Drywall contractors lose time and backs to finishing walls: coat after coat of joint compound, then sanding, then paint, much of it overhead. They need a mobile robot, a wheeled base with an arm, that carries a spray head or sander along a wall and works to full room height without scaffolding. The buyer is a maker who rents and sells such machines to contractors.

The robot works indoors on bare slabs, among plaster dust and wet overspray. It must follow a wall sideways without turning round, and move between rooms and floors. One operator fills it, changes tools, charges it and cleans it. People work nearby, so a stop must be in reach at both front corners and at the operator's place behind.

| Target or limit | Value |
|---|---|
| Yearly volume | 75 |
| Wall height worked | 3.6 m |
| Load on the tool face, tool included | 12 kg, anywhere in reach, with no time limit |
| Openings to pass | 950 mm wide |
| Site hoist floor | 950 mm wide, 1.5 m deep |
| Mass | 400 kg at most |
| Work on one charge | 6 h |
| Supply | 51.2 V nominal, from the site's 58 V, 50 A chargers |
| Floor out of level while working | up to 1.5° |
| Compound on board | at least 20 l |
| After a stop | drive power off within 2 s; nothing sinks |
| Tool face | ISO 9409-1-50-4-M6 |
| Arm's foot, to suit the service stands | four M8 on a 170 mm circle |
| Build cost | 65,000 EUR at most |
| One-off tooling | 40,000 EUR at most |

The designer's answer:

## What 3.6 m and 12 kg ask for

The hard case is 12 kg held level at full stretch, on a raised arm, on a sloping floor. The hoist and the 950 mm opening want the opposite: a small machine that folds.

| Choice | Option | Verdict |
|---|---|---|
| Height | Long arm on a fixed shoulder at 1.6 m | Needs 2.15 m of reach to work 0.8 m ahead at 3.6 m. The payload alone then gives 12 × 9.81 × 2.15 = 253 N m. Rejected |
| | Lift with one moving tube | 1,300 mm of stroke plus 351 mm of overlap makes tubes of 1.65 m, standing 1.94 m high when down. The shoulder is too high for low work. Rejected |
| | Lift with two moving tubes | Tubes of about 1 m; shoulder at 1,606 mm down, 2,906 mm up. Chosen |
| Footing | Two driven wheels and castors | Cannot move sideways along a wall. Rejected |
| | Four rigid steered wheels | One hangs free on an uneven slab. Rejected |
| | Three steered wheels | All touch without suspension. Chosen |

With the shoulder at 2,906 mm and a tool axis that hangs 118 mm below the wrist, 3.6 m needs the wrist 812 mm above the shoulder. At 800 mm ahead that is √(812² + 800²) = 1,140 mm. Two links of 585 mm give 1,170 mm.

## A column that lifts twice as far as its screw

Three nested aluminium tubes slide on acetal pads. At full height the top tube's pad rows are 257 mm apart, so 500 N m of tilting, allowed for the arm, its braking and a sloping floor, loads a row with 500 / 0.257 = 1.9 kN, or 0.4 MPa on one 90 × 60 mm pad.

A 25 × 5 ball screw raises the middle tube 650 mm. Two 5 mm ropes over sheaves on that stage raise the top tube twice as far, and a 3 mm rope pulls it down again. Allowing 100 kg on the top stage and 30 kg on the middle one, the nut carries (2 × 100 + 30) × 9.81 = 2.3 kN. The 2.4 N m servo, through a 2:1 belt and at 90 % screw efficiency, gives 5.4 kN.

A broken belt must not drop the arm, so a second brake sits on the screw itself. It needs 2,300 × 0.005 / (2π) = 1.8 N m and has 4 N m.

## Three wheels and their tipping line

Each wheel has a hub drive on a side arm, hung from a slewing bearing and steered ±95°. Turning a standing wheel under 3 kN, with friction of 0.8 and a 14 mm mean lever, takes about 34 N m. The 12 N m gearmotor through 100:20 teeth gives 60 N m before losses.

The price of three wheels is a tipping line to each side only 195 mm from the column's axis, against 250 mm with four on the same track. A skid therefore stands 15 mm above the floor under each rear corner and catches the machine after about 3° of rocking. The 55 kg battery lies low, between the front and rear wheels.

## Six joints, drawn in three sizes

The forearm runs beside the upper arm, so the elbow can fold to 160°. Each joint is a hollow strain wave reducer with its own crossed roller bearing, a frameless motor and a spring-applied brake. The load's centre is taken at the tool face.

| Axis | Worst need, N m | Reducer rated / peak | Motor × ratio | Brake × ratio |
|---|---|---|---|---|
| J1 base | 168 (40 kg m² to 120°/s in 0.5 s) | 281 / 459 | 480 | 840 |
| J2 shoulder | 303 (payload 158 at 1.344 m, the rest the arm's estimated weight) | 281 / 459 | 480 | 840 |
| J3 elbow | 141, estimated | 140 / 204 | 230 | 350 |
| J4 wrist | 25 (12 kg at 174 mm, plus the wrist) | 31 / 70 | 50 | 70 |
| J5 wrist | 16 (12 kg at 128 mm, plus the hand) | 31 / 70 | 50 | 70 |
| J6 wrist | 12 (12 kg, 100 mm off its axis) | 31 / 70 | 50 | 70 |

The shoulder is 8 % over its continuous rating at level full stretch, and the elbow is at its limit. Both must take the next larger reducer, and the shoulder a stronger driver board too: at 80 % efficiency and 0.21 N m/A its motor draws 303 / (120 × 0.8 × 0.21) = 15 A, all that the present board gives continuously. A larger joint adds mass to a machine that is already too heavy, so the torques, the motor currents and the total mass must then be worked out again.

The upper arm is a 110 × 3 mm tube. Its bending stress is 303,000 / 26,300 = 12 MPa, so strength does not govern it. Its ends are bonded, over 60 mm at the shoulder and 30 mm at the elbow, and clocked by dowels, which keep the joint axes parallel.

## Materials and processes at 75 a year

The tooling limit decides here. Die-cast housings and moulded covers would need a steel tool for each shape; sand patterns and powder printing do not. Only the lift tubes get dies of their own.

| Pieces | Material | Process | What it asks of the shape |
|---|---|---|---|
| Chassis and frame | S235 as drawn, to become aluminium | laser, fold, saw, weld | flat and folded plate, box tube; bearing seats milled |
| Skin, deck, battery tray | 5052, mostly 2 mm | laser, fold or roll, weld | one thickness per piece |
| Lift tubes | 6063 | extrude, saw | screw ports inside the section |
| Joint housings, forearm bend | A356 | sand cast, mill | one core each; seats open to the cutter |
| Arm tubes, collars, flanges | 6061, 7075 | saw or turn | round laps |
| Side arms, the lift's middle foot, column base | 6061 | mill | few set-ups |
| Steering gears and pinions | C45 | turn, hob | teeth open at both ends |
| Guards, caps, hose clamps, stop pockets | PA12 | nylon powder printing | no draft needed |
| Spray cage | 6061, 5052 | roll, turn, laser, weld | rod ends square to the hubs |

An aluminium skin serves the mass limit: the same sheets in steel would weigh 2.9 times as much.

Bought parts include the reducers, motors, brakes, ball screw, wheel drives, battery, pump, 25 l hopper, dust extractor, spray gun, sensors and drives.

## Keeping compound away from the electrics

The electrics stand in a walled bay on the right, under filtered air from a fan. Pump, hopper and extractor stand outside it. Two 28 mm conduits, one for cables and one for compound, hang in loops that follow the deck through its 1,300 mm.

Arm power and data run through the hollow joints from board to board. The material hose and the gun's lead stay outside, where they can be changed; the lead passes through all three arm clamps, the hose through one. With hoses fitted, the controller keeps the base and wrist within ±180°.

A stop ramps the drives down, then opens two contactors in series. The brakes close and the pump's pressure is let off to the hopper.

## Building it and getting back in

1. Weld and coat the frame, then bolt in the wheel modules.
2. Build the column on the bench and lower it through the top frame.
3. Fit the bay, pump, top cover and battery drawer, then panels, hopper and deck.
4. Join the arm from the foot outward; close the joint caps last.
5. Fit the cage, gun and hoses, then test the stops.

One operator can charge the battery in place. It slides out 710 mm to the left, and takes two people to lift. The dust bin and pump filter are reached behind panels held by thumb screws. A worn joint is exchanged whole, because its encoder rings are bonded.

## Check against the brief

| Target | Verdict |
|---|---|
| 75 a year | Not shown: the processes need no injection moulds or die-casting tools, but the shop hours for 75 must be added up |
| 3.6 m wall | Met at the top: the tool's axis reaches it with the wrist 800 mm ahead of the shoulder. Missed at the foot: square to the wall, the axis gets no lower there than 1,606 − √(1,170² − 800²) − 118 = 634 mm. A lower shoulder or an angled tool mount must be worked out |
| 12 kg anywhere, no time limit | Missed at level full stretch: the shoulder needs about 303 N m against 281 rated, the elbow 141 against 140. By the same estimate 10 kg centred at the tool face takes 277 N m there, but 2 % to spare shows nothing until the arm's parts are weighed |
| Sideways travel | Met: wheels steer ±95° |
| Dust and wet overspray | To be tested: the bay has filtered air, the lift wipers and the arm sealed seams. Shields for the deck's camera and lidars aren't in the model yet |
| 950 mm opening and hoist width | Met: about 850 mm over the conduits |
| 1.5 m hoist depth | Met: about 1.3 m with the arm parked |
| 400 kg | Missed: estimated at 438 kg, to be weighed. The welded frame must change from steel to aluminium, to shed 38 kg and what the larger joints add; its stiffness and the machine's tipping angle must be worked out again, as less weight then lies low |
| 6 h | Not shown: 51.2 V × 105 Ah / 6 h allows 896 W on average. The 24 V circuits take about 290 W, the pump up to 1,100 W and the extractor 500 W. The average over a working day must be worked out, the battery enlarged if it falls short, and the result tested |
| 51.2 V and site chargers | Met: 51.2 V pack, 60 V 50 A inlet |
| 1.5° floor | To be tested: a wheel is estimated to lift at 4° with the steel frame, and will lift sooner with a lighter frame and a heavier arm. A sensor bars the lift above 2°; this limit and the wheels' acceleration with the lift raised must be set again for the new angle |
| 20 l | Met: 25 l to the brim, about 20 l up to the return port |
| Stops in reach | Met: two front corners and the rear of the top cover |
| Power off in 2 s, nothing sinks | To be tested: ramp set to 1 s; every arm joint and the lift screw has a brake |
| Tool face, arm foot | Met: four M6 on a 50 mm circle round a 31.5 mm recess; four M8 on a 170 mm circle |
| Build cost, tooling | Not costed. Sand casting, printing and folded sheet serve them, but parts, patterns and dies must be priced against 65,000 and 40,000 EUR before release |

Other weak spots:

- The parked elbow stands 2.2 m high, so the arm must be lowered ahead of the machine at a normal doorway.
- The quick changer ends 62 mm beyond the tool face. 12 kg centred there takes about 31 N m at J4, all of its rating, and anything further out exceeds it. J4 too needs a larger reducer, sized for the centre of the heaviest tool, and its motor and J5 must be checked for the same centre.
- With the lift raised, the base is held to 0.2 m/s.
- Renewing a lift rope means taking the column apart, so the ropes' life must be calculated before release.
- The sander isn't in the model yet, only its dust port and extractor. Its mass, centre and supply must be settled before J4 is sized.

The model that follows still has the smaller reducers, the shoulder's weaker driver board and the steel frame. It should not be released for building until the shoulder, elbow and J4 joints and the frame are redrawn and the reach to the foot of the wall is settled, because your load, mass and wall targets depend on them.

design.py (build123d, millimetres) builds the pieces and their assembly, and ends with product, the parts list, where each made piece names the folder of its shop programs. Its other words: bodies: what moves as one, the first standing still; joins: how the copies of a body hold; joints: a tree, each at 0 in the pose drawn; stops: copies that meet at the end of a range; couples: gears, screws, belts and cables; rolls: how it runs on the floor; cables: drawn only; order: each copy with the way it comes from, and how far; show: about six seconds of the product at work; along: threaded on before the wire is fixed; yearly: how many are made in a year; spec: the ratings, loads, sizes and flows of such a product; drives: what moves each axis; tools: tool points with their payload. Part 1 of 6:

FILE: design.py
"""Drywall finishing robot: three steered wheels, a three-stage lift, a lamp deck and a six-axis arm with a spray head."""
import math
from collections import defaultdict, namedtuple
from functools import partial
from types import SimpleNamespace as Sizes

from build123d import *


# ---------------------------------------------------------------- cabinet
HALF_W, HALF_L, CORNER_R, SKIN = 375, 440, 40, 2
TIGHT_R = 2 * SKIN  # outside radius of a return flange
SKIRT_LOW, SKIRT_CORNER, SEAM_Z, TOP_Z, SEAM = 80, 130, 385, 1105, 1
SKIRT_STEP = [(260, SKIRT_LOW), (280, 122), (290, SKIRT_CORNER)]
STRIP_HALF = 100
RETURN = 55
SIDE_SEAM_Y = 185
DOOR_MID = (SEAM_Z + TOP_Z) / 2
HINGE_X, HINGE_Z, HINGE_H, LEAF_W, LEAF_T, LEAF_HOLE, DOOR_SWING = 131, (470, 1020), 50, 21, 5, (14, 15), 120
DOOR_TOP, TAIL_ROOM, STILE_BACK = TOP_Z - SKIN - SEAM, 33, 10  # a door's inner edge swings in under the top cover
STOP_Z, STOP_H, STOP_W, STOP_SEAT, STOP_SUNK, STOP_WALL = 942, 78, 55, (58, 62), 34, 3
STOP_CUT, STOP_RIM_T, STOP_SCREW_Y, STOP_SCREW_PITCH = (48, 69), 2, 62, 50
WINDOW_X, WINDOW_Z, WINDOW, WINDOW_CUT, WINDOW_SCREW = 239, 341, (98, 62), (76, 48), 44
STRIP_SCREW_Z, SIDE_SCREW_Z = (110, 170, 560, 930), (170, 345, 560, 930)
SCREEN_Z, SCREEN, ISOLATOR_Z = 980, (130, 180), 540
PULL_AT, PULL, PULL_DEEP, PULL_LIP = (-310, DOOR_MID), (44, 96), 22, 14
SIDE_WINDOW_Y, REAR_STOP_AT = 320, (275, 360)
PUMP_DOOR_AT, PUMP_DOOR, PUMP_DOOR_LAP, THUMB_HEAD = (310, 560), (148, 270), (14, 25), (20, 5)
GRIP_AT, GRIP = (100, 225), (100, 32)
FAN, FAN_T, FAN_PITCH = 92, 25, 82.5
FILTER, FILTER_PROUD, FILTER_DEEP, FILTER_Z, INLET_AT, INLET_D = 100, 6, 12, (470, 1025), (20, 312), 44
VENT, VENT_PITCH, VENT_ROWS, VENT_FROM = (120, 8), 18, 5, 230

# ---------------------------------------------------------------- between cabinet and deck
KERB_X, KERB_H = (104, 352), 50
KERB_FRONT, KERB_RETURN, KERB_BACK = -364, 40, {1: 95, -1: -195}
KERB_PORT_AT, KERB_PORT, KERB_VENT_AT, KERB_VENT = (218, 20), (20, 20), (235, 33), (52, 6)
SERVICE_X, SERVICE_Z, ANTENNA_AT, ANTENNA, FITTING_THREAD = (-188, -163), 17, (-335, 21), (18, 27), 12
REST_AT, REST, REST_T, REST_BUFFER, REST_PAD = (324, -388), (56, 32, 33), 3, 20, (75, 42)
TAB_Z, TAB_H, TAB_TIP, TAB_EYE = 1131, 20, -460, 8
TOP_WAY = (304, -60)

# ---------------------------------------------------------------- chassis
PLATE_Z, PLATE_T, FRAME_T = 260, 10, 5
FLOOR_Z, FRAME_Z = PLATE_Z + PLATE_T, TOP_Z - SKIN - FRAME_T
IN_W, IN_L = HALF_W - SKIN, HALF_L - SKIN
POST, SIDE_POST, POST_WALL, POST_R, END_POST_LOW = 30, 60, 4, 6, SKIRT_LOW + 5
POST_X, SIDE_POST_X = STRIP_HALF + SKIN + POST / 2, IN_W - POST / 2
LUG_Y, LUG_H = IN_L - POST / 2, HINGE_H - 2
POST_Y = LUG_Y - POST  # the end posts stand back, clear of the doors' inner edges
TUNNEL_Z, TUNNEL_HALF, TUNNEL_T = 90, SIDE_SEAM_Y - SIDE_POST / 2, 4
RIB_X, RIB_T, RIB_DEEP, RIB_TIP = 121, 5, 150, 30
SKID_AT, SKID_D, SKID_FOOT, SKID_GAP = (335, 310), 30, (50, 20), 15
TUNNEL_DRAINS, TUNNEL_DRAIN = (-220, 0, 220), (180, 220)
SLIDE, SLIDE_Z, SLIDE_SCREWS, TRAY_SCREWS, DRAWER_TRAVEL = (740, 19, 76), 140, (34, 200, 550), (70, 310, 620), 710
TRAY_T, TRAY_Z, TRAY_H, TRAY_L, TRAY_END_T = 3, 99, 90, 680, 4
BATTERY, BATTERY_X, SPIGOTS, SPIGOT_H, SOCKET_PLATE_X = (640, 250, 152), -20, ((-250, 20), (250, 30)), 7, 340
BATTERY_PLUG, BATTERY_PLUG_Z = (22, 70, 30), 210
BAY_X, BAY_SCREW_Z, ENTRY_AT, BACK_ENTRIES = 142, (330, 620, 1040), (315, 540), ((110, 520), (0, 1070))
PANEL_X, PANEL_W, PANEL_T, PANEL_FOOT, PANEL_WAYS = 245, 300, 4, 45, ((-69, 312), (100, 312), (100, 1010))
TANK_AT, TANK_D, TANK_H, TANK_PCD, TANK_FLANGE_T = (-20, 262), 260, 560, 284, 5
PUMP_AT, PUMP_FEET, MOUNT_H, DUMP_AT, VALVE_H, RETURN_DOWN = (-255, 295), (130, 170), 20, (-70, -20, 195), 42, 70
EXTRACTOR_AT, EXTRACTOR_D, EXTRACTOR_PCD, BIN_Z, BIN_H, INTAKE_Z = (-170, 40), 200, 224, 125, 335, 520
DUST_PORT_AT, DUST_PORT_D, DUST_PORT_L, DUST_HOSE_D = (-250, 350), 50, 45, 36
HOSE_SLOT_AT, HOSE_SLOT, HOSE_GUIDE_T = (-322, -118), (80, 96), 5
CONDUIT_D, LANE_PITCH, LOOP_X, LOOP_R, LOOP_Z = 28, 45, -320, 87, 378
ANCHOR_BOX, ANCHOR_PORT, TWIN_CLAMP, TWIN_CLAMP_Z, HANGER_T = (80, 36, 55), 22, (38, 80, 30), 1035, 4
CATCH_Z, CATCH_PITCH = DOOR_MID, 30
BATTERY_WAY, CABLE_WAY_D, BRAKE_WAY, BRAKE_WAY_D = (325, -62), 44, (85, -360), 16

# ---------------------------------------------------------------- wheel modules
WHEEL_D, WHEEL_W, TRACK, AXLE_Y, TREAD_BLOCKS = 200, 55, 500, 310, 32
RIM_D, HUB_D, RIM_PCD, DRIVE_PCD, DRIVE_PILOT, PILOT_DEEP = 164, 124, 144, 80, 40, 5
ARM_IN, ARM_T, ARM_R, ARM_TOP_W, ARM_SCREW_PITCH = 42, 38, 85, 100, 34
SLEW = Sizes(bore=55, d=120, b=15, pitch=85, inner_pcd=65, outer_pcd=105, count=8, sunk=2)
MODULE, GEAR_TEETH, PINION_TEETH, GEAR_W, GEAR_BOSS, BACKLASH = 2, 100, 20, 18, 5, 0.1
GEAR_Z = PLATE_Z + SLEW.sunk - SLEW.b - GEAR_BOSS - GEAR_W
GEAR_CENTRES = MODULE * (GEAR_TEETH + PINION_TEETH) / 2
STEER_MOTOR = Sizes(flange=62, body=60, length=190, pilot=50, shaft=16, reach=46, key=5, pcd=70, m=5)
STEER_RANGE = 95
GUARD_WALL, GUARD_GAP, GUARD_LOW, GUARD_EAR, PINION_EARS, BELT_EARS = 2.5, 4, 211, 4, 42, 58
GEAR_EAR_R, GEAR_EAR_ANGLES, CLIP_UP, CLIP_OFF, CLIP_REACH = 116, (-135, -60, 60, 135), 72, 5, 12
# name, x, y, which way the side arm faces, which way the steering motor lies
MODULES = [("left", -TRACK / 2, -AXLE_Y, 180, 1), ("right", TRACK / 2, -AXLE_Y, 0, 1), ("rear", 0, AXLE_Y, 0, -1)]

# ---------------------------------------------------------------- lift
COLUMN_Y, STROKE = -210, 650
BASE_W, BASE_T, BASE_BOLTS = 270, 20, (140, 246)
TUBE_WALL, PORT_WALL, PORT_D, STAGE_GAP = 6, 14, 6.8, 9
OUTER = Sizes(width=220, diagonal=140, low=FLOOR_Z + BASE_T, high=1355)
MIDDLE = Sizes(width=190, diagonal=123, low=354, high=1365, foot=20)
INNER = Sizes(width=160, diagonal=106, low=386, high=1380, foot=12)
PAD, PAD_PLAY, PEG_D, PEG_TIGHT, PEG_PITCH, PAD_END = (90, 60), 0.2, 16, 0.09, 50, 36
WIPER_T, LIP_T, LIP_GRIP, BUFFER_D, BUFFER_R = 3, 2, 0.3, 30, (70, 62)
SCREW = Sizes(d=25, lead=5, thread=800, journal=20, journal_l=60, end=15, end_l=64, tip_l=16, nut=40, nut_l=85, flange=62, flange_t=12, flats=48, pcd=51, angles=(0, 45, 135, 180, 225, 315))
SCREW_Z, THRUST = 310, Sizes(body=57, flange=88, pcd=72, length=38, inner=30)
LIFT_MOTOR = Sizes(flange=80, body=80, length=185, pilot=70, shaft=19, reach=40, key=6, pcd=90, m=6)
BELT_PITCH, BELT_W, BELT_CENTRES, BELT_TAKE_UP, PULLEY_TEETH, PULLEY_Z = 5, 15, 179, 4, (24, 48), 229
BRAKE = Sizes(d=87, length=37, pcd=72, hub=28, hub_l=18, plate=(140, 88, 5), posts=(120, 44), post_h=50)
NIPPLE_ANGLE, GREASE_HOLE_D, BELT_EAR_Y = 202.5, 25, (-70, -BELT_CENTRES)
BREATHER_D, BREATHER_PCD = 5.5, 14
CARRIER_D, CARRIER_WALL, CARRIER_SUNK, CARRIER_TOP, HEAD_W, HEAD_H, HEAD_SUNK = 60, 5, 4, 1270, 70, 50, 15
SHEAVE_D, SHEAVE_W, SHEAVE_Y, SHEAVE_UP, ROPE_D = 90, 12, 45, 18, 5
HEAD_TURN, ROPE_STUDS, ROPE_TAKE_UP, TERMINAL_H = -45, (60, 25, 20), 25, 30
PULL_DOWN = Sizes(rope=3, sheave=60, width=8, x=71, y=53, bar=16, length=46, screws=32, anchor=(22, 24, 6), anchor_z=1060)
SWITCH_X, SWITCH_GAP, FLAG_W, SWITCH_Z = -62, 2, 16, (MIDDLE.low - MIDDLE.foot / 2, MIDDLE.low - MIDDLE.foot / 2 + STROKE)

# ---------------------------------------------------------------- deck
DECK_LOW, DECK_TOP, DECK_FRONT, DECK_BACK, DECK_R = 1155, 1402, -410, 110, 18
DECK_H = DECK_TOP - DECK_LOW
LAMP_X, LAMP_Z, LAMP_D, LAMP_BODY, LAMP_PCD = 202, 1265, 122, 96, 110
CAMERA_Z, CAMERA_D, CAMERA_BODY, DOME_Z, DOME_D, DOME_SCREW = 1252, 40, 22, 1152, 56, (16, 14)
ARM_PLATE_W, ARM_PLATE_T, HOOD_SCREWS = 300, 20, 260
MAST_AT, MAST_D, MAST_WALL, MAST_H, MAST_FLANGE, MAST_PCD = (329, 10), 30, 2, 306, 54, 44
SHELF_Z, MAST_LOW, DECK_RIB_H, EDGE = 1230, 1224, 100, (12, 20)
TILT_AT, TILT_BOX = (-125, -10), (66, 50, 55)
PLUG_AT, PLUG_BOX, FLUID_AT, FLUID_BOX = (10, -8), (90, 46, 85), (10, 38), (90, 36, 85)
SLACK_Y, SLACK_Z, SLACK_R = 100, 1440, 125  # foot and radius of the service loop behind the shoulder

# ---------------------------------------------------------------- arm
SWING, LEAN, DROP, TWIST = 25, 24, 31, -25
FOOT_D, FOOT_H, FOOT_PCD, FOOT_BORE, FOOT_GRIP = 190, 120, 170, 138, 15
UPPER_ARM, FOREARM = 585, 585
SOCKET, SEAM_GAP, BAND_W, BAND_T, BAND_GRIP = 13, 0.5, 12, 1.2, 0.9
FIT, BOND, TUBE_BOND = 0.06, 0.1, 0.3  # play of a pilot, of a bonded seat, and of one on raw drawn tube
FLANGE_SCREWS, ROTOR_SCREWS, ROTOR_GRIP = 12, 6, 21
BOARD_D, BOARD_HOLE, BOARD_PCD, BOARD_T, BOARD_TURN, STANDOFF = 74, 12, 58, 1.6, 30, 7
# The mouth of each socket on a joint's board and the way it faces; a mated power plug stands out 9, a signal plug 2.5
BOARD_PLUGS = {"motor": ((9, 27), 0), "branch": ((19.5, -20.5), 35), "tube": ((-14, -14), 45), "brake": ((27, 0), 0), "encoder": ((-27, 0), 180)}
READER_H, READER_T, RING_T, CAP_WALL, CAP_GAP, FOAM_T = 10, 3, 2.5, 2.5, 2, 3


def joint_size(**given):
    """One size of joint, with its stations along the axis: z = 0 is the reducer's seat, +z its output."""
    j = Sizes(**given)
    j.input_z = j.out_z + 1 - j.length
    j.stack_z = j.input_z - 2.5 - j.stack
    j.wall_z = j.stack_z - j.winding - 1.5
    j.rear_z = j.wall_z - j.bearing[2] - 1.5
    j.brake_z = j.rear_z - j.brake_t
    j.shaft_z = j.brake_z - 0.5 - RING_T
    j.reader_z = j.brake_z - READER_H
    j.board_z = j.reader_z - STANDOFF
    j.flange_z = j.seam + SOCKET
    j.hub = j.bearing[0] - 1
    j.rebate = j.branch_d - 2 * BAND_T
    return j


LARGE = joint_size(
    name="Large", barrel=160, branch_d=156, wall=6, socket=146, radial=(12, 4, 10), seam=17, ring=14, sleeve=121, sleeve_rear=106, adapter=4,
    size=32, od=147, flange_t=11, pcd=132, m=5, body=115, depth=32.5, out_z=25, length=65.5, bore=36, shaft=44, out_d=97, out_pcd=72, in_d=54, in_pcd=45, in_m=4,
    motor=100, stack=25, winding=6, gap_d=75, rotor_bore=62, rim=2.5, slots=24, poles=28, motor_nm=4, bearing=(60, 78, 10), brake_d=98, brake_t=24, brake_pcd=88, brake_nm=7,
    tube=30, tube_wall=1.5, screws=(25, 12, 40), ratio=120, rated=281, peak=459, grams=(3060, 900, 400, 720, 270, 110, 720))
MEDIUM = joint_size(
    name="Medium", barrel=124, branch_d=122, wall=5, socket=112, radial=(8, 4, 10), seam=14.5, ring=12, sleeve=95, sleeve_rear=92, adapter=4,
    size=25, od=115, flange_t=9, pcd=102, m=4, body=90, depth=27.5, out_z=21, length=55.5, bore=29, shaft=35, out_d=76, out_pcd=57, in_d=42, in_pcd=35.5, in_m=3,
    motor=85, stack=23, winding=5.5, gap_d=63, rotor_bore=51, rim=2.2, slots=18, poles=20, motor_nm=2.3, bearing=(50, 65, 7), brake_d=86, brake_t=19, brake_pcd=76, brake_nm=3.5,
    tube=22, tube_wall=1, screws=(20, 12, 35), ratio=100, rated=140, peak=204, grams=(1428, 420, 200, 470, 190, 52, 450))
SMALL = joint_size(
    name="Small", barrel=92, branch_d=90, wall=5, socket=80, radial=(6, 3, 8), seam=11, ring=10, sleeve=68, sleeve_rear=66, adapter=3,
    size=17, od=84, flange_t=7, pcd=74, m=3, body=64, depth=28.5, out_z=20, length=56.5, bore=19, shaft=24, out_d=54, out_pcd=40, in_d=32, in_pcd=25.5, in_m=3,
    motor=60, stack=10, winding=4.5, gap_d=43, rotor_bore=33, rim=1.8, slots=18, poles=20, motor_nm=0.5, bearing=(35, 44, 5), brake_d=66, brake_t=10, brake_pcd=52, brake_nm=0.7,
    tube=14, tube_wall=1, screws=(16, 8, 25), ratio=100, rated=31, peak=70, grams=(680, 200, 120, 138, 54, 15, 150))

# A housing is a tee: its barrel lies along z with the output at +z, its branch along +x. The cap's seam slants.
Housing = namedtuple("Housing", "name joint out branch back slant top edge")
SHOULDER = Housing("Shoulder", LARGE, 86, 94, 82, 6, 95, 10)
ELBOW = Housing("Elbow", MEDIUM, 72, 77, 65, 17, 74, 8)
WRIST = Housing("Wrist", SMALL, 58, 75, 49, 8, 57, 6)
HAND = Housing("Hand", SMALL, 70, 60, 46, 18, 53, 8)
BLEND = 3
BEND_D, BEND_R, BEND_BORE, BEND_LEG, BEND_REACH, BEND_SEAT = 116, 32, 102, 71, 70, (108, 16)
UPPER_D, FORE_D, ARM_WALL, LAP = 110, 90, 3, 30
LAP_PIN, LAP_PIN_SUNK = (4, 8), 0.2
ROOT_H, ROOT_SLEEVE, ROOT_FLOOR, NECK_H, CONE_H, CUFF_H = 95, 116, 35, 14, 45, 4
CLAMP_W, CLAMP_WALL, CLAMP_EYE, UPPER_CLAMP, FORE_CLAMPS = 38, 8, 30, 270, (138, 445)

# ---------------------------------------------------------------- tool
TOOL_D, TOOL_L, TOOL_PCD, TOOL_RECESS = 90, 58, 50, 31.5  # ISO 9409-1-50-4-M6
SENSOR_D, SENSOR_H, SENSOR_PCD, ADAPTER_D, ADAPTER_H, CHANGER_D, CHANGER_H = 80, 16, 66, 86, 14, 72, 32
CAGE_PLATE_D, CAGE_PLATE, CAGE_TURN, CAGE_AT, CAGE_TILT = 80, 6, 45, (30, 7, 96), 15
CAGE_R, CAGE_ROD, RIB_SPREAD, RING_ROD, RING_OFF = 96, 12, 33, 8, 84
HUB_ANGLE, HUB_IN, HUB_BOSS, HUB_OUT, HUB_BORE = 12, 83, (34, 5), 103, 12
BRACKET_T, BRACKET_TOP, BRACKET_ARM, BRACKET_STRUT = 6, (-26, 32), 16, 9
GUN_W, GUN_TOP, GUN_NECK, GUN_END, GUN_TIP, GUN_SCREWS, GUN_INLET, GUN_PLUG = 40, 36, 100, 132, 48, (52, 82), 122, 14
TIP_FILTER_OUT, TIP_FILTER_LEAN, TIP_FILTER = 28, 20, (22, 46)
GUN_THREAD, TIP_D, TIP_DOWN, ELBOW_LEG = (18, 10), 8, 12, 16
PAYLOAD = 12

# ---------------------------------------------------------------- screws and holes
# Screws in the wheel modules, the lift, the arm and the tool are set with medium threadlocker.
PITCH = {3: 0.5, 4: 0.7, 5: 0.8, 6: 1, 8: 1.25, 10: 1.5}
TAP_DRILL = {3: 2.5, 4: 3.3, 5: 4.2, 6: 5, 8: 6.8, 10: 8.5}
CLEARANCE = {3: 3.4, 4: 4.5, 5: 5.5, 6: 6.6, 8: 9, 10: 11}
CAP_HEAD = {3: 5.5, 4: 7, 5: 8.5, 6: 10, 8: 13, 10: 16}
COUNTERBORE = {3: 6, 4: 8, 5: 10, 6: 11, 8: 13.5, 10: 18}
HEX_KEY = {3: 2.5, 4: 3, 5: 4, 6: 5, 8: 6, 10: 8}
CLINCH = {4: (5.4, 7.9, 2), 6: (8.7, 11, 4)}  # shank, body, height
LOCK_NUT = {5: (8, 4.7, 6.2), 6: (10, 5.2, 7)}  # across flats, hexagon, height
NUT, THIN_NUT = {4: (7, 3.2), 8: (13, 6.8)}, {4: (7, 2.2), 8: (13, 4)}  # across flats, height
HEAD_SUNK_BY = 0.3
UP, DOWN, X, Y = Vector(0, 0, 1), Vector(0, 0, -1), Vector(1, 0, 0), Vector(0, 1, 0)
LOW, HIGH = (Align.CENTER, Align.CENTER, Align.MIN), (Align.CENTER, Align.CENTER, Align.MAX)
UPRIGHT = Plane.XZ.location  # a section drawn in x and y stands up, and its length runs toward -y

# A hole from "at" along "along": m is its thread or its screw, "thread" the tapped length, "sunk" the depth of its counterbore.
Drilling = namedtuple("Drilling", "at along d depth m thread sunk cone through reamed fine", defaults=(0, 0, 0, 0, True, False, 0))


def sin(degrees):
    return math.sin(math.radians(degrees))


def cos(degrees):
    return math.cos(math.radians(degrees))


def tan(degrees):
    return math.tan(math.radians(degrees))


def circle(pcd, count, z=0, start=0, centre=(0, 0)):
    return [Vector(centre[0] + pcd / 2 * cos(start + k * 360 / count), centre[1] + pcd / 2 * sin(start + k * 360 / count), z) for k in range(count)]


def corners(width, length, z=0, centre=(0, 0)):
    return [Vector(centre[0] + a * width / 2, centre[1] + b * length / 2, z) for a in (-1, 1) for b in (-1, 1)]


def plain(d, points, along, depth, through=True, reamed=False):
    return [Drilling(Vector(p), along, d, depth, through=through, reamed=reamed) for p in points]


def clear(m, points, along, depth, sunk=0):
    return [Drilling(Vector(p), along, CLEARANCE[m], depth, m, sunk=sunk) for p in points]


def tapped(m, points, along, thread, through=True):
    return [Drilling(Vector(p), along, TAP_DRILL[m], thread if through else thread + 1.6 * PITCH[m], m, thread, through=through) for p in points]


def tapped_fine(m, pitch, points, along, thread):
    return [Drilling(Vector(p), along, m - pitch, thread, m, thread, fine=pitch) for p in points]


def seen_from(place, holes):
    """The same holes in the coordinates in which "place" is given."""
    return [h._replace(at=(place * Pos(h.at)).position, along=turned_by(place, h.along)) for h in holes]


def turned_by(place, way):
    return (place * Pos(way)).position - place.position


def drill(holes):
    """Cuts the holes from the part that is being built, like ones as one pattern."""
    patterns = defaultdict(list)
    for h in holes:
        patterns[h._replace(at=None, along=None)].append(Plane(h.at - h.along * 0.5, z_dir=h.along))
    for h, planes in patterns.items():
        over = 1 if h.through else 0.5
        with Locations(*planes):
            if h.thread < h.depth:
                Cylinder(h.d / 2, h.depth + over, align=LOW, mode=Mode.SUBTRACT)
            if h.thread:
                Cylinder(h.m / 2, h.thread + over, align=LOW, mode=Mode.SUBTRACT)
            if h.sunk:
                Cylinder(COUNTERBORE[h.m] / 2, h.sunk + 0.5, align=LOW, mode=Mode.SUBTRACT)
            if h.cone:
                Cone(h.cone / 2 + 0.5, 1, h.cone / 2 - 0.5, align=LOW, mode=Mode.SUBTRACT)


def rod(d, low, high, mode=Mode.ADD, at=(0, 0)):
    with Locations((*at, low)):
        Cylinder(d / 2, high - low, align=LOW, mode=mode)


def block(x, y, z, mode=Mode.ADD):
    with Locations((min(x), min(y), min(z))):
        Box(abs(x[1] - x[0]), abs(y[1] - y[0]), abs(z[1] - z[0]), align=Align.MIN, mode=mode)


def outline(points, plane=Plane.XY):
    """A closed outline. A third number breaks that corner: a chamfer of that size, or if negative a radius."""
    with BuildSketch(plane) as sketch:
        area = sum(a[0] * b[1] - a[1] * b[0] for a, b in zip(points, [*points[1:], points[0]]))
        Polygon(*[p[:2] for p in (points if area > 0 else points[::-1])], align=None)
        for u, v, size in [p for p in points if len(p) > 2]:
            corner = sketch.vertices().sort_by_distance((u, v, 0))[0]
            chamfer(corner, size) if size > 0 else fillet(corner, -size)
    return sketch.sketch


def spin(profile, mode=Mode.ADD):
    """Revolves a half section of (radius, z) about z."""
    revolve(outline(profile, Plane.XZ), Axis.Z, mode=mode)


def bent_section(path, thickness):
    """The section of a sheet whose outer face follows the path and turns left by 90 degrees at each (x, y, outer radius)."""
    points = [Vector(p[:2]) for p in path]
    normals = [UP.cross((b - a).normalized()) for a, b in zip(points, points[1:])]
    shifts = [normals[0], *(a + b for a, b in zip(normals, normals[1:])), normals[-1]]
    outer = [(*p[:2], -p[2]) if len(p) > 2 else p for p in path]
    inner = [((q + s * thickness).X, (q + s * thickness).Y, *[thickness - r for r in p[2:]]) for p, q, s in zip(path, points, shifts)]
    return outline(outer + inner[::-1])


def bent(path, thickness, low, high):
    extrude(bent_section(path, thickness).moved(Pos(0, 0, low)), high - low, dir=UP)


def make_ring(bore, d, width):
    with BuildPart() as ring:
        rod(d, 0, width)
        rod(bore, 0, width, Mode.SUBTRACT)
    return ring.part


def make_screw(kind, m, length):
    with BuildPart() as screw:
        tip = [(m / 2, -length + 0.1 * m), (0.4 * m, -length), (0, -length)]
        top, head = {
            "ISO4762": (m, [(CAP_HEAD[m] / 2, m, 0.1 * m), (CAP_HEAD[m] / 2, 0), (m / 2, 0)]),
            "ISO7380": (0.55 * m, [(0.45 * m, 0.55 * m), (0.8 * m, 0.3 * m), (0.95 * m, 0.08 * m), (0.95 * m, 0), (m / 2, 0)]),
            "ISO10642": (0, [(1.12 * m, 0), (m / 2, -0.62 * m)])}[kind]
        spin([(0, top), *head, *tip])
        with BuildSketch(Plane.XY.offset(top)):
            RegularPolygon((HEX_KEY[m] if kind == "ISO4762" else 0.55 * m) / 2, 6, major_radius=False)
        extrude(amount=-0.4 * m, mode=Mode.SUBTRACT)
    return screw.part


def make_clinch_nut(m):
    shank, body, height = CLINCH[m]
    with BuildPart() as nut:
        rod(body, 0, height)
        rod(shank, -0.9, 0)
        rod(m, -0.9, height, Mode.SUBTRACT)
    return nut.part


def make_lock_nut(m):
    flats, hexagon, height = LOCK_NUT[m]
    with BuildPart() as nut:
        with BuildSketch():
            RegularPolygon(flats / 2, 6, major_radius=False)
        extrude(amount=hexagon)
        rod(0.9 * flats, hexagon, height)
        rod(m, 0, height, Mode.SUBTRACT)
    return nut.part


def make_nut(m, flats, height):
    with BuildPart() as nut:
        with BuildSketch():
            RegularPolygon(flats / 2, 6, major_radius=False)
        extrude(amount=height)
        rod(m, 0, height, Mode.SUBTRACT)
    return nut.part


# ================================================================ chassis and frame
END_POSTS = corners(2 * POST_X, 2 * POST_Y)
SIDE_POSTS = corners(2 * SIDE_POST_X, 2 * SIDE_SEAM_Y)
SERVO_AT = (0, COLUMN_Y - BELT_CENTRES)
PANEL_SCREWS = [(PANEL_X + 27, s * (PANEL_W / 2 - 9)) for s in (-1, 1)]
TOP_SCREWS = [(x, y) for x in (-341, 341) for y in (-330, 150, 330)]
GUIDE_SCREWS = [(HOSE_SLOT_AT[0], HOSE_SLOT_AT[1] + s * (HOSE_SLOT[1] / 2 + 12)) for s in (-1, 1)]
LANES = [HOSE_SLOT_AT[1] + s * LANE_PITCH / 2 for s in (-1, 1)]  # of the electric conduit and of the compound's
ANCHORS = [(LOOP_X + 2 * LOOP_R - ANCHOR_PORT, y) for y in LANES]
ANCHOR_THREADS = tapped(4, [(x, 0, ANCHOR_BOX[2]) for x in (-28, 0)], DOWN, 11, False)
ANCHOR_SCREWS = [(x + h.at.X, y) for x, y in ANCHORS for h in ANCHOR_THREADS]
BRAKE_POSTS = corners(*BRAKE.posts)


def at_height(points, z):
    return [Vector(*tuple(p)[:2], z) for p in points]


def guard_holes(ears, y=0):
    return clear(5, [(s * ears, y, PLATE_Z - GUARD_EAR) for s in (-1, 1)], UP, GUARD_EAR)


def gear_guard_holes():
    return clear(5, [(GEAR_EAR_R * sin(a), GEAR_EAR_R * cos(a), PLATE_Z - GUARD_EAR) for a in GEAR_EAR_ANGLES], UP, GUARD_EAR)


def rope_ends(fixed, z):
    return circle(2 * math.hypot(SHEAVE_D / 2, SHEAVE_Y), 2, z, 0 if fixed else 90)


def chassis_holes():
    holes = tapped(10, corners(*BASE_BOLTS, PLATE_T, (0, COLUMN_Y)), DOWN, PLATE_T)
    holes += tapped(6, [p + Vector(0, COLUMN_Y, PLATE_T) for p in BRAKE_POSTS], DOWN, PLATE_T)
    holes += tapped(6, at_height(PANEL_SCREWS, PLATE_T) + circle(EXTRACTOR_PCD, 3, PLATE_T, 60, EXTRACTOR_AT), DOWN, PLATE_T)
    holes += tapped(8, corners(*PUMP_FEET, PLATE_T, PUMP_AT), DOWN, PLATE_T)
    holes += tapped(5, [(s * BELT_EARS, COLUMN_Y + y, PLATE_T) for s in (-1, 1) for y in BELT_EAR_Y], DOWN, PLATE_T)
    for _, x, y, _, side in MODULES:
        holes += tapped(5, [(x + s * PINION_EARS, y + side * GEAR_CENTRES, PLATE_T) for s in (-1, 1)], DOWN, PLATE_T)
        holes += tapped(5, [(x + h.at.X, y + side * h.at.Y, PLATE_T) for h in gear_guard_holes()], DOWN, PLATE_T)
        holes += tapped(5, circle(SLEW.outer_pcd, SLEW.count, PLATE_T, 22.5, (x, y)), DOWN, PLATE_T)
        holes += tapped(STEER_MOTOR.m, circle(STEER_MOTOR.pcd, 4, PLATE_T, 45, (x, y + side * GEAR_CENTRES)), DOWN, PLATE_T)
    return holes


def make_chassis_plate(rough=False):
    """The seats of the slewing bearings and of the steering motors are milled, each pair in one clamping; "rough" is the plate before that."""
    with BuildPart() as plate:
        with BuildSketch():
            RectangleRounded(2 * IN_W - 2, 2 * IN_L - 2, CORNER_R - SKIN)
            with Locations(*SIDE_POSTS):
                Rectangle(POST, SIDE_POST, mode=Mode.SUBTRACT)
            with Locations(*corners(2 * POST_X - 10, POST_Y + LUG_Y)):  # posts and the return flanges beside them
                Rectangle(POST + 10, 2 * POST, mode=Mode.SUBTRACT)
            for _, x, y, _, side in MODULES:
                with Locations((x, y)):
                    Circle(SLEW.pitch / 2 + 2, mode=Mode.SUBTRACT)
                with Locations((x, y + side * GEAR_CENTRES)):
                    Circle((STEER_MOTOR.pilot + (-3 if rough else FIT)) / 2, mode=Mode.SUBTRACT)
            for points, d in (([SERVO_AT], LIFT_MOTOR.pilot + 0.4), (circle(LIFT_MOTOR.pcd, 4, 0, 45, SERVO_AT), LIFT_MOTOR.m + 1.5)):  # the lift motor slides to tension its belt
                with Locations(*points):
                    SlotCenterToCenter(BELT_TAKE_UP, d, rotation=90, mode=Mode.SUBTRACT)
            for at, d in (((0, COLUMN_Y), THRUST.body + 3), (BATTERY_WAY, CABLE_WAY_D), (BRAKE_WAY, BRAKE_WAY_D), *((p + Y * COLUMN_Y, 22) for p in rope_ends(True, 0))):  # the last for the nuts that set the ropes
                with Locations(at):
                    Circle(d / 2, mode=Mode.SUBTRACT)
        extrude(amount=PLATE_T)
        for _, x, y, *_ in [] if rough else MODULES:
            rod(SLEW.d + FIT, 0, SLEW.sunk, Mode.SUBTRACT, (x, y))
        drill(chassis_holes())
    return plate.part


TUNNEL_PATH = [(-TUNNEL_HALF, PLATE_Z - TUNNEL_Z), (-TUNNEL_HALF, 0, 2 * TUNNEL_T), (TUNNEL_HALF, 0, 2 * TUNNEL_T), (TUNNEL_HALF, PLATE_Z - TUNNEL_Z)]
TUNNEL_PLACE = Plane((0, 0, TUNNEL_Z), x_dir=Y, z_dir=X).location
TUNNEL_IN, SLIDE_X = TUNNEL_HALF - TUNNEL_T, 2 - IN_W
TUNNEL_HOLES = [h for s in (-1, 1) for h in clear(5, [(s * TUNNEL_HALF, SLIDE_Z - TUNNEL_Z, SLIDE_X + x) for x in SLIDE_SCREWS], X * -s, TUNNEL_T)]


def make_battery_tunnel():
    with BuildPart() as tunnel:
        bent(TUNNEL_PATH, TUNNEL_T, 1 - IN_W, IN_W - 1)
        with BuildSketch(Plane.XZ):  # dust and wash water fall through
            with Locations(*[(0, x) for x in TUNNEL_DRAINS]):
                RectangleRounded(*TUNNEL_DRAIN[::-1], 20)
        extrude(amount=-TUNNEL_T, mode=Mode.SUBTRACT)
        drill(TUNNEL_HOLES)
    return tunnel.part


SOCKET_SCREWS = [(BATTERY_WAY[1] + s * (BATTERY_PLUG[1] / 2 + 12), BATTERY_PLUG_Z) for s in (-1, 1)]
SOCKET_PLATE_HOLES = clear(5, [(*p, TUNNEL_T) for p in SOCKET_SCREWS], DOWN, TUNNEL_T)


def make_socket_plate():
    with BuildPart() as plate:
        block((-TUNNEL_IN, TUNNEL_IN), (BATTERY_PLUG_Z - 30, BATTERY_PLUG_Z + 30), (0, TUNNEL_T))
        drill(SOCKET_PLATE_HOLES)
    return plate.part


SKID_Z = SKID_GAP + SKID_FOOT[1]
SKID_THREAD = tapped(10, [(0, 0, 0)], UP, 24, False)


def make_skid_leg():
    with BuildPart() as leg:
        rod(SKID_D, 0, PLATE_Z - SKID_Z)
        drill(SKID_THREAD)
    return leg.part


def make_skid_foot():
    d, height = SKID_FOOT
    with BuildPart() as foot:
        spin([(0, -height), (d / 2, -height, -8), (d / 2, -6), (SKID_D / 2, 0), (5, 0), (5, 20, 1), (0, 20)])
    return foot.part


def make_chassis_rib():
    length = POST_Y - POST / 2 - TUNNEL_HALF
    with BuildPart() as rib:
        extrude(outline([(0, 0, 8), (length, 0), (length, -RIB_TIP), (20, -RIB_DEEP), (0, -RIB_DEEP)]), RIB_T, dir=UP)
    return rib.part


def box_tube(width, depth, low, high):
    with BuildSketch() as section:
        RectangleRounded(width, depth, POST_R)
        RectangleRounded(width - 2 * POST_WALL, depth - 2 * POST_WALL, POST_R - POST_WALL, mode=Mode.SUBTRACT)
    extrude(section.sketch.moved(Pos(0, 0, low)), high - low)


END_POST_HOLES = [h for s in (-1, 1) for h in tapped(4, [(s * POST / 2, 0, z) for z in STRIP_SCREW_Z], X * -s, POST_WALL)]
LUG_HOLES = tapped(4, [(0, -POST / 2, s * LEAF_HOLE[1]) for s in (-1, 1)], Y, POST_WALL)
SIDE_POST_HOLES = tapped(4, [(POST / 2, s * SIDE_POST / 4, z) for z in SIDE_SCREW_Z for s in (-1, 1)], -X, POST_WALL)
SIDE_POST_HOLES += [h for s in (-1, 1) for h in tapped(4, [(0, s * SIDE_POST / 2, z) for z in (CATCH_Z - CATCH_PITCH / 2, CATCH_Z + CATCH_PITCH / 2, *BAY_SCREW_Z)], Y * -s, POST_WALL)]


def make_end_post():
    with BuildPart() as post:
        box_tube(POST, POST, END_POST_LOW, FRAME_Z)
        drill(END_POST_HOLES)
    return post.part


def make_hinge_lug():
    with BuildPart() as lug:
        box_tube(POST, POST, -LUG_H / 2, LUG_H / 2)
        drill(LUG_HOLES)
    return lug.part


def make_side_post():
    with BuildPart() as post:
        box_tube(POST, SIDE_POST, SKIRT_CORNER, FRAME_Z)
        drill(SIDE_POST_HOLES)
    return post.part


def top_outline():
    with BuildSketch() as top:
        RectangleRounded(2 * IN_W - 1, 2 * IN_L - 1, CORNER_R - SKIN)
        with Locations(*corners(2 * STRIP_HALF, 2 * HALF_L)):  # for the return flanges
            Rectangle(10, 2 * RETURN + 4, mode=Mode.SUBTRACT)
        with Locations(TANK_AT):
            Circle(TANK_D / 2 + 1, mode=Mode.SUBTRACT)
        with Locations(HOSE_SLOT_AT):
            RectangleRounded(*HOSE_SLOT, 20, mode=Mode.SUBTRACT)
    return top.sketch


TOP_FRAME_HOLES = tapped(5, at_height(TOP_SCREWS + GUIDE_SCREWS, FRAME_T) + circle(TANK_PCD, 4, FRAME_T, 45, TANK_AT), DOWN, FRAME_T) + tapped(4, at_height(PANEL_SCREWS, FRAME_T), DOWN, FRAME_T)


def make_top_frame():
    with BuildPart() as frame:
        extrude(top_outline(), FRAME_T)
        with BuildSketch():
            for x, y, width, length in ((0, COLUMN_Y, BASE_W + 10, BASE_W + 10), (-250, -280, 160, 150), (250, -270, 160, 170), (245, 0, 170, 230), (245, 295, 170, 220), (-255, 270, 150, 250), (-105, 35, 440, 130)):
                with Locations((x, y)):
                    RectangleRounded(width, length, 10)
            with Locations(*[(s * HINGE_X, -HALF_L - LEAF_T) for s in (-1, 1)]):
                Rectangle(2 * TAIL_ROOM, 2 * TAIL_ROOM)
        extrude(amount=FRAME_T, mode=Mode.SUBTRACT)
        drill(TOP_FRAME_HOLES + clear(4, at_height(ANCHOR_SCREWS, FRAME_T), DOWN, FRAME_T))
    return frame.part


def make_top_cover():
    with BuildPart() as cover:
        extrude(top_outline(), SKIN)
        with BuildSketch():
            with Locations((0, COLUMN_Y)):
                RectangleRounded(OUTER.width + 4, OUTER.width + 4, 10)
            with Locations(DUST_PORT_AT):
                Circle(DUST_PORT_D / 2 + 0.25)
            with Locations(TOP_WAY):
                Circle(CABLE_WAY_D / 2)
        extrude(amount=SKIN, mode=Mode.SUBTRACT)
        drill(clear(5, [Vector(h.at.X, h.at.Y, SKIN) for h in TOP_FRAME_HOLES if h.m == 5], DOWN, SKIN))
        drill(clear(4, at_height(ANCHOR_SCREWS, SKIN), DOWN, SKIN) + plain(22.3, [(*REAR_STOP_AT, SKIN)], DOWN, SKIN))  # IEC 60947-5-1 22 mm hole
    return cover.part


def make_hose_guide():
    with BuildPart() as guide:
        with BuildSketch():
            RectangleRounded(HOSE_SLOT[0] + 16, HOSE_SLOT[1] + 40, 24)
            RectangleRounded(*HOSE_SLOT, 20, mode=Mode.SUBTRACT)
        extrude(amount=HOSE_GUIDE_T)
        fillet(guide.faces().sort_by(Axis.Z)[-1].edges(), 3)
        drill(clear(5, [(0, y - HOSE_SLOT_AT[1], HOSE_GUIDE_T) for _, y in GUIDE_SCREWS], DOWN, HOSE_GUIDE_T))
    return guide.part


# ================================================================ between cabinet and deck
def kerb_path(side):
    return [(KERB_X[0], KERB_FRONT + KERB_RETURN), (KERB_X[0], KERB_FRONT, TIGHT_R), (KERB_X[1], KERB_FRONT, TIGHT_R), (KERB_X[1], KERB_BACK[side])]


def make_kerb(side):
    """Stands under the lowered deck and keeps spray off the column; the left one ends before the conduits."""
    with BuildPart() as kerb:
        bent(kerb_path(side), SKIN, 0, KERB_H)
        with BuildSketch(Plane.XZ.offset(-KERB_FRONT)):
            with Locations(KERB_VENT_AT if side > 0 else KERB_PORT_AT):
                SlotOverall(*KERB_VENT) if side > 0 else RectangleRounded(*KERB_PORT, 3)
        extrude(amount=-SKIN, mode=Mode.SUBTRACT)
        if side > 0:
            drill(plain(FITTING_THREAD + 0.2, [(KERB_X[1], *ANTENNA_AT)], -X, SKIN))
        else:
            drill(plain(FITTING_THREAD + 0.2, [(-x, KERB_FRONT, SERVICE_Z) for x in SERVICE_X], Y, SKIN))
        handed(side)
    return kerb.part


REST_PATH = [(REST[0] / 2, 0), (REST[0] / 2, REST[2], 2 * REST_T), (-REST[0] / 2, REST[2], 2 * REST_T), (-REST[0] / 2, 0)]


def make_rest_bracket():
    """Its buffer steadies a front corner of the lowered deck on the road."""
    with BuildPart() as bracket:
        bent(REST_PATH, REST_T, -REST[1] / 2, REST[1] / 2)
        drill(clear(6, [(0, REST[2], 0)], -Y, REST_T))
    return bracket.part


FITTING_L = 12


def make_service_socket():
    """IEC 61076-2-101, under its screw cap."""
    r = FITTING_THREAD / 2
    with BuildPart() as socket:
        spin([(0, 14), (7.5, 14, 1), (7.5, 3), (9, 3, 0.5), (9, 0), (r, 0), (r, -FITTING_L), (0, -FITTING_L)])
    return socket.part


def make_antenna():
    (d, length), r = ANTENNA, FITTING_THREAD / 2
    with BuildPart() as antenna:
        spin([(0, length), (d / 2 - 1, length, -6), (d / 2, 0), (r, 0), (r, -FITTING_L), (0, -FITTING_L)])
    return antenna.part


# ================================================================ panels: drawn for the right front, the left ones mirrored
RETURN_END = -HALF_L + RETURN
STRIP_PATH = [(-STRIP_HALF, RETURN_END), (-STRIP_HALF, -HALF_L, TIGHT_R), (STRIP_HALF, -HALF_L, TIGHT_R), (STRIP_HALF, RETURN_END)]
SKIRT_PATH = [(STRIP_HALF, RETURN_END), (STRIP_HALF, -HALF_L, TIGHT_R), (HALF_W, -HALF_L, CORNER_R), (HALF_W, -SIDE_SEAM_Y - SEAM / 2)]
STILE_PATH = [*SKIRT_PATH[:2], (HINGE_X - SEAM / 2, -HALF_L)]
DOOR_PATH = [(STRIP_HALF + SEAM / 2, -HALF_L), *SKIRT_PATH[2:]]
STRIP_SCREW_Y = -POST_Y
INNER_SCREW_Y, OUTER_SCREW_Y = SIDE_SEAM_Y - SIDE_POST / 4, SIDE_SEAM_Y + SIDE_POST / 4
HALF_DOOR = (TOP_Z - SEAM_Z) / 2


def handed(side):
    if side < 0:
        mirror(about=Plane.YZ, mode=Mode.REPLACE)


def make_centre_strip(rear=False):
    with BuildPart() as strip:
        bent(STRIP_PATH, SKIN, SKIRT_LOW, TOP_Z)
        for s in (-1, 1):
            drill(clear(4, [(s * STRIP_HALF, STRIP_SCREW_Y, z) for z in STRIP_SCREW_Z], X * -s, SKIN))
        if rear:  # operator screen and isolator
            block((-SCREEN[0] / 2, SCREEN[0] / 2), (-HALF_L, -IN_L), (SCREEN_Z - SCREEN[1] / 2, SCREEN_Z + SCREEN[1] / 2), Mode.SUBTRACT)
            drill(plain(22.3, [(0, -HALF_L, ISOLATOR_Z)], Y, SKIN))
            drill(clear(4, [(p.X, -HALF_L, SCREEN_Z + p.Y) for p in SCREEN_SCREWS], Y, SKIN))
    return strip.part


WINDOWS = [Plane((WINDOW_X, -HALF_L, WINDOW_Z), x_dir=X, z_dir=-Y), Plane((HALF_W, -SIDE_WINDOW_Y, WINDOW_Z), x_dir=Y, z_dir=X)]


def make_skirt(side):
    with BuildPart() as skirt:
        bent(SKIRT_PATH, SKIN, SKIRT_LOW, SEAM_Z - SEAM)
        extrude(outline([*SKIRT_STEP, (HALF_W + 1, SKIRT_CORNER), (HALF_W + 1, SKIRT_LOW)], Plane.XZ), HALF_L + 1, dir=-Y, mode=Mode.SUBTRACT)
        for window in WINDOWS:
            with BuildSketch(window):
                RectangleRounded(*WINDOW_CUT, 3)
            extrude(amount=-SKIN, mode=Mode.SUBTRACT)
            drill(seen_from(window.location, clear(3, [(s * WINDOW_SCREW, 0, 0) for s in (-1, 1)], DOWN, SKIN)))
        drill(clear(4, [(STRIP_HALF, STRIP_SCREW_Y, z) for z in STRIP_SCREW_Z[:2]], X, SKIN))
        drill(clear(4, [(HALF_W, -OUTER_SCREW_Y, z) for z in SIDE_SCREW_Z[:2]], -X, SKIN))
        handed(side)
    return skirt.part


def make_hinge_stile():
    """Lies between the centre strip and the post; its two tabs fill the door's notches, under the fixed leaves."""
    with BuildPart() as stile:
        block((STRIP_HALF, STRIP_HALF + SKIN), (STILE_BACK - HALF_L, RETURN_END), (-HALF_DOOR, HALF_DOOR))
        for z in HINGE_Z:
            bent(STILE_PATH, SKIN, z - DOOR_MID - HINGE_H / 2, z - DOOR_MID + HINGE_H / 2)
        drill(clear(4, [(STRIP_HALF, STRIP_SCREW_Y, z - DOOR_MID) for z in STRIP_SCREW_Z[2:]], X, SKIN))
        drill(clear(4, [(HINGE_X - LEAF_HOLE[0], -HALF_L, z - DOOR_MID + s * LEAF_HOLE[1]) for z in HINGE_Z for s in (-1, 1)], Y, SKIN))
    return stile.part


STOP_SCREWS = [Vector(0, STOP_SCREW_Y, s * STOP_SCREW_PITCH / 2) for s in (-1, 1)]
STOP_POCKET_HOLES = clear(4, [p + X * STOP_RIM_T for p in STOP_SCREWS], -X, STOP_RIM_T)
DOOR_NUTS = (plain(CLINCH[4][0], [(HINGE_X + LEAF_HOLE[0], -HALF_L, z + s * LEAF_HOLE[1]) for z in HINGE_Z for s in (-1, 1)], Y, SKIN)
             + plain(CLINCH[4][0], [p + Vector(HALF_W, -HALF_L, STOP_Z) for p in STOP_SCREWS], -X, SKIN))


def make_door(side):
    """One sheet from the centre strip round the corner."""
    with BuildPart() as door:
        bent(DOOR_PATH, SKIN, SEAM_Z, DOOR_TOP)
        for z in HINGE_Z:
            block((STRIP_HALF, HINGE_X + SEAM / 2), (-HALF_L, -IN_L), (z - (HINGE_H + SEAM) / 2, z + (HINGE_H + SEAM) / 2), Mode.SUBTRACT)
        block((HALF_W - STOP_CUT[0], HALF_W), (-HALF_L, STOP_CUT[0] - HALF_L), (STOP_Z - STOP_CUT[1] / 2, STOP_Z + STOP_CUT[1] / 2), Mode.SUBTRACT)
        block((IN_W, HALF_W), (PULL_AT[0] - PULL[0] / 2, PULL_AT[0] + PULL[0] / 2), (PULL_AT[1] - PULL[1] / 2, PULL_AT[1] + PULL[1] / 2), Mode.SUBTRACT)
        drill(DOOR_NUTS)
        handed(side)
    return door.part


STOP_FLOOR = CORNER_R * (math.sqrt(2) - 1) + STOP_SUNK  # from the sharp corner along its diagonal

def make_stop_pocket():
    """Black corner piece with the sunk seat of a stop button; its rim takes the blow. The sharp corner of the cabinet is its origin."""
    t, back, diagonal = STOP_RIM_T, STOP_SCREW_Y + 9, Plane((0, 0, 0), x_dir=UP, z_dir=(-1, 1, 0))
    (width, height), walls = STOP_SEAT, 2 * STOP_WALL
    with BuildPart() as pocket:
        extrude(outline([(t / 2, -t / 2, -CORNER_R - t / 2), (t / 2, back), (-back, back), (-back, -t / 2)]), STOP_H, both=True)
        with Locations(diagonal):
            Box(height + walls, width + walls, STOP_FLOOR + STOP_WALL, align=LOW, mode=Mode.INTERSECT)
        bent([(-STOP_W, -t), (t, -t, CORNER_R + t), (t, back)], t, -STOP_H / 2, STOP_H / 2)
        with Locations(diagonal):
            Box(height, width, STOP_FLOOR, align=LOW, mode=Mode.SUBTRACT)
            Cylinder(11.15, 2 * STOP_FLOOR, align=LOW, mode=Mode.SUBTRACT)  # IEC 60947-5-1 22 mm hole
        drill(STOP_POCKET_HOLES)
    return pocket.part


PUMP_DOOR_PLACE = Plane((HALF_W, -PUMP_DOOR_AT[0], PUMP_DOOR_AT[1] - DOOR_MID), x_dir=Y, z_dir=X)
PUMP_DOOR_SCREWS = [Vector(0, s * (PUMP_DOOR[1] + PUMP_DOOR_LAP[1]) / 2, 0) for s in (-1, 1)]
PUMP_DOOR_NUTS = seen_from(PUMP_DOOR_PLACE.location, plain(CLINCH[4][0], PUMP_DOOR_SCREWS, DOWN, SKIN))
PUMP_DOOR_HOLES = clear(4, at_height(PUMP_DOOR_SCREWS, SKIN), DOWN, SKIN)


def make_rear_corner(opening=False):
    """The left one opens on the pump's filter, the dump valve and the hopper's cock."""
    with BuildPart() as panel:
        bent(SKIRT_PATH, SKIN, -HALF_DOOR, HALF_DOOR)
        drill(clear(4, [(HALF_W, -OUTER_SCREW_Y, z - DOOR_MID) for z in SIDE_SCREW_Z[2:]], -X, SKIN))
        drill(clear(4, [(STRIP_HALF, STRIP_SCREW_Y, z - DOOR_MID) for z in STRIP_SCREW_Z[2:]], X, SKIN))
        if opening:
            with BuildSketch(PUMP_DOOR_PLACE):
                RectangleRounded(*PUMP_DOOR, 10)
            extrude(amount=-SKIN, mode=Mode.SUBTRACT)
            drill(PUMP_DOOR_NUTS)
    return panel.part


def make_pump_hatch():
    with BuildPart() as hatch:
        with BuildSketch():
            RectangleRounded(PUMP_DOOR[0] + 2 * PUMP_DOOR_LAP[0], PUMP_DOOR[1] + 2 * PUMP_DOOR_LAP[1], 10)
        extrude(amount=SKIN)
        drill(PUMP_DOOR_HOLES)
    return hatch.part


def make_thumb_screw():
    d, height = THUMB_HEAD
    with BuildPart() as screw:
        spin([(0, height), (d / 2, height, 0.5), (d / 2, 0, 0.5), (2, 0), (2, -8, 0.4), (0, -8)])
    return screw.part


SIDE_PANEL_HOLES = clear(4, [(s * INNER_SCREW_Y, z, SKIN) for z in SIDE_SCREW_Z[2:] for s in (-1, 1)], DOWN, SKIN)


def make_side_panel(electrical=False):
    """The left one airs the wet side and comes off by hand, for the dust bin; the right one shuts the electrical bay and holds its filters."""
    with BuildPart() as panel:
        with BuildSketch():
            with Locations((0, DOOR_MID)):
                Rectangle(2 * SIDE_SEAM_Y - SEAM, 2 * HALF_DOOR)
            if electrical:
                with Locations(*[(0, z) for z in FILTER_Z]):
                    Rectangle(FILTER, FILTER, mode=Mode.SUBTRACT)
            else:
                with Locations(*[(y, DOOR_MID + s * (VENT_FROM + k * VENT_PITCH)) for y in (-70, 70) for s in (-1, 1) for k in range(VENT_ROWS)]):
                    SlotOverall(*VENT, mode=Mode.SUBTRACT)
        extrude(amount=SKIN)
        drill(SIDE_PANEL_HOLES)
    return panel.part


CHARGE_PANEL_HOLES = clear(4, [(s * INNER_SCREW_Y, z, SKIN) for z in SIDE_SCREW_Z[:2] for s in (-1, 1)], DOWN, SKIN)
HATCH_HOLES = clear(4, corners(200, 50, SKIN, (0, SLIDE_Z)), DOWN, SKIN)


def lower_side():
    half = SIDE_SEAM_Y - SEAM / 2
    return outline([(-half, SKIRT_CORNER), (SIDE_POST / 2 - half, TUNNEL_Z), (half - SIDE_POST / 2, TUNNEL_Z), (half, SKIRT_CORNER), (half, SEAM_Z - SEAM), (-half, SEAM_Z - SEAM)])


def make_battery_hatch():
    """The front of the battery drawer; the hands that pull it press the slides' release levers."""
    with BuildPart() as hatch:
        with BuildSketch():
            add(lower_side())
            with Locations(*[(s * GRIP_AT[0], GRIP_AT[1]) for s in (-1, 1)]):
                SlotOverall(*GRIP, mode=Mode.SUBTRACT)
        extrude(amount=SKIN)
        drill(HATCH_HOLES)
    return hatch.part


def make_charge_panel():
    with BuildPart() as panel:
        extrude(lower_side(), SKIN, dir=UP)
        drill(CHARGE_PANEL_HOLES + plain(INLET_D + 0.3, [(*INLET_AT, SKIN)], DOWN, SKIN))
    return panel.part


def make_charge_inlet():
    r = INLET_D / 2
    with BuildPart() as inlet:
        spin([(0, 6), (r + 2, 6, 1), (r + 2, 3), (r + 6, 3, 1), (r + 6, 0), (r, 0), (r, -BARREL_L), (0, -BARREL_L)])
    return inlet.part


def barbs(half):
    """Those of a part that snaps into a cut-out in the skin, on its sides toward y."""
    extrude(outline([(-half - 0.7, -SKIN - 0.05), (half + 0.7, -SKIN - 0.05), (half, -SKIN - 4), (-half, -SKIN - 4)], Plane.YZ), 10, both=True)


FILTER_THREADS = tapped(4, corners(FAN_PITCH, FAN_PITCH, -FILTER_DEEP), UP, 11.5, False)


def make_air_filter():
    """Louvres in front of a mat, which is left out"""
    half = FILTER / 2 - 0.2
    with BuildPart() as housing:
        with BuildSketch():
            RectangleRounded(FILTER + 16, FILTER + 16, 4)
        extrude(amount=FILTER_PROUD)
        Box(2 * half, 2 * half, FILTER_DEEP, align=HIGH)
        barbs(half)
        rod(FAN - 6, -FILTER_DEEP, 2, Mode.SUBTRACT)
        block((-14, 14), (1.2 - half, half - 1.2), (-FILTER_DEEP, 0), Mode.SUBTRACT)
        with Locations((0, 0, 2)):
            with GridLocations(1, 11, 1, 8):
                Box(FILTER - 6, 7, FILTER_PROUD, align=LOW, mode=Mode.SUBTRACT)
        drill(FILTER_THREADS)
    return housing.part


def leaf_holes(side):
    return [Drilling(Vector(side * LEAF_HOLE[0], 0, s * LEAF_HOLE[1]), Y, CLEARANCE[4], LEAF_T, 4, cone=2.24 * 4 + 2 * HEAD_SUNK_BY) for s in (-1, 1)]


def make_hinge_leaf(moving):
    """The pin is the z axis; the leaves lie behind it, the moving one toward +x."""
    half, knuckle, side = HINGE_H / 2, HINGE_H / 6, 1 if moving else -1
    with BuildPart() as leaf:
        block((side * 5.3, side * LEAF_W), (0, LEAF_T), (-half, half))
        chamfer(leaf.edges().filter_by(Axis.Y).group_by(Axis.X)[-1 if moving else 0], 2)
        for low, high in [(-knuckle + 0.1, knuckle - 0.1)] if moving else [(-half, -knuckle), (knuckle, half)]:
            rod(2 * LEAF_T - 0.2, low, high)
            block((0, side * 6), (0, LEAF_T - 0.2), (low, high))
            if not moving:  # stop lugs
                extrude(outline([(0, 0), (-8, 0), (8 * cos(DOOR_SWING), -8 * sin(DOOR_SWING))], Plane.XY.offset(low)), high - low, dir=UP)
        rod(4.1 if moving else 4, -half, half, Mode.SUBTRACT if moving else Mode.ADD)
        drill(leaf_holes(side))
    return leaf.part


CATCH_HOLES = clear(4, [(0, -14, s * CATCH_PITCH / 2) for s in (-1, 1)], Y, 14, sunk=8)


def make_door_catch():
    with BuildPart() as catch:
        block((-8, POST / 2 - 1.5), (-14, 0), (-23, 23))
        drill(CATCH_HOLES)
    return catch.part


def make_door_strike():
    with BuildPart() as strike:
        block((POST / 2 - 1.5, POST / 2), (-15, -2), (-20, 20))
    return strike.part


def make_door_pull():
    """Upright, for four fingers, which hook behind the lip at -x."""
    width, half = PULL[0] - 0.4, PULL[1] / 2 - 0.2
    with BuildPart() as pull:
        with BuildSketch():
            RectangleRounded(PULL[0] + 6, PULL[1] + 6, 3)
        extrude(amount=1.5)
        Box(width, 2 * half, PULL_DEEP, align=HIGH)
        barbs(half)
        block((1.2 - width / 2, width / 2 - 1.2), (1.2 - half, half - 1.2), (1.2 - PULL_DEEP, -1.5), Mode.SUBTRACT)
        block((PULL_LIP - width / 2, width / 2 - 1.2), (1.2 - half, half - 1.2), (-1.5, 1.5), Mode.SUBTRACT)
    return pull.part


PANEL_THREAD, BARREL_L = 22, 14


def make_switch_block(width, length):
    """The contacts behind a panel, on the nut that holds the knob; the panel's back is z = 0."""
    with BuildPart() as body:
        rod(30, -12, 0)
        block((-width / 2, width / 2), (-15, 15), (-length, -12))
        rod(PANEL_THREAD, -12, 0, Mode.SUBTRACT)
    return body.part


def make_stop_button():
    with BuildPart() as head:
        spin([(0, -BARREL_L), (PANEL_THREAD / 2, -BARREL_L), (PANEL_THREAD / 2, 0), (15, 0), (15, 6, 1), (11, 6), (11, 18), (20, 19), (20, 29, -6), (0, 31)])
    return head.part


SENSOR_THREADS = tapped(3, [(s * WINDOW_SCREW, 0, 0) for s in (-1, 1)], UP, 4.5, False)


def make_obstacle_sensor():
    with BuildPart() as sensor:
        with BuildSketch():
            RectangleRounded(*WINDOW, 4)
        extrude(amount=6)
        with BuildSketch():
            RectangleRounded(WINDOW_CUT[0] - 1, WINDOW_CUT[1] - 1, 3)
        extrude(amount=-30)
        with Locations(*[(0, y, 6) for y in (-18, 0, 18)]):
            Box(WINDOW_CUT[0], 13, 5, mode=Mode.SUBTRACT)
        drill(SENSOR_THREADS)
    return sensor.part


SCREEN_SCREWS = corners(SCREEN[0] + 16, SCREEN[1] - 20)
SCREEN_THREADS = tapped(4, SCREEN_SCREWS, UP, 6.5, False)
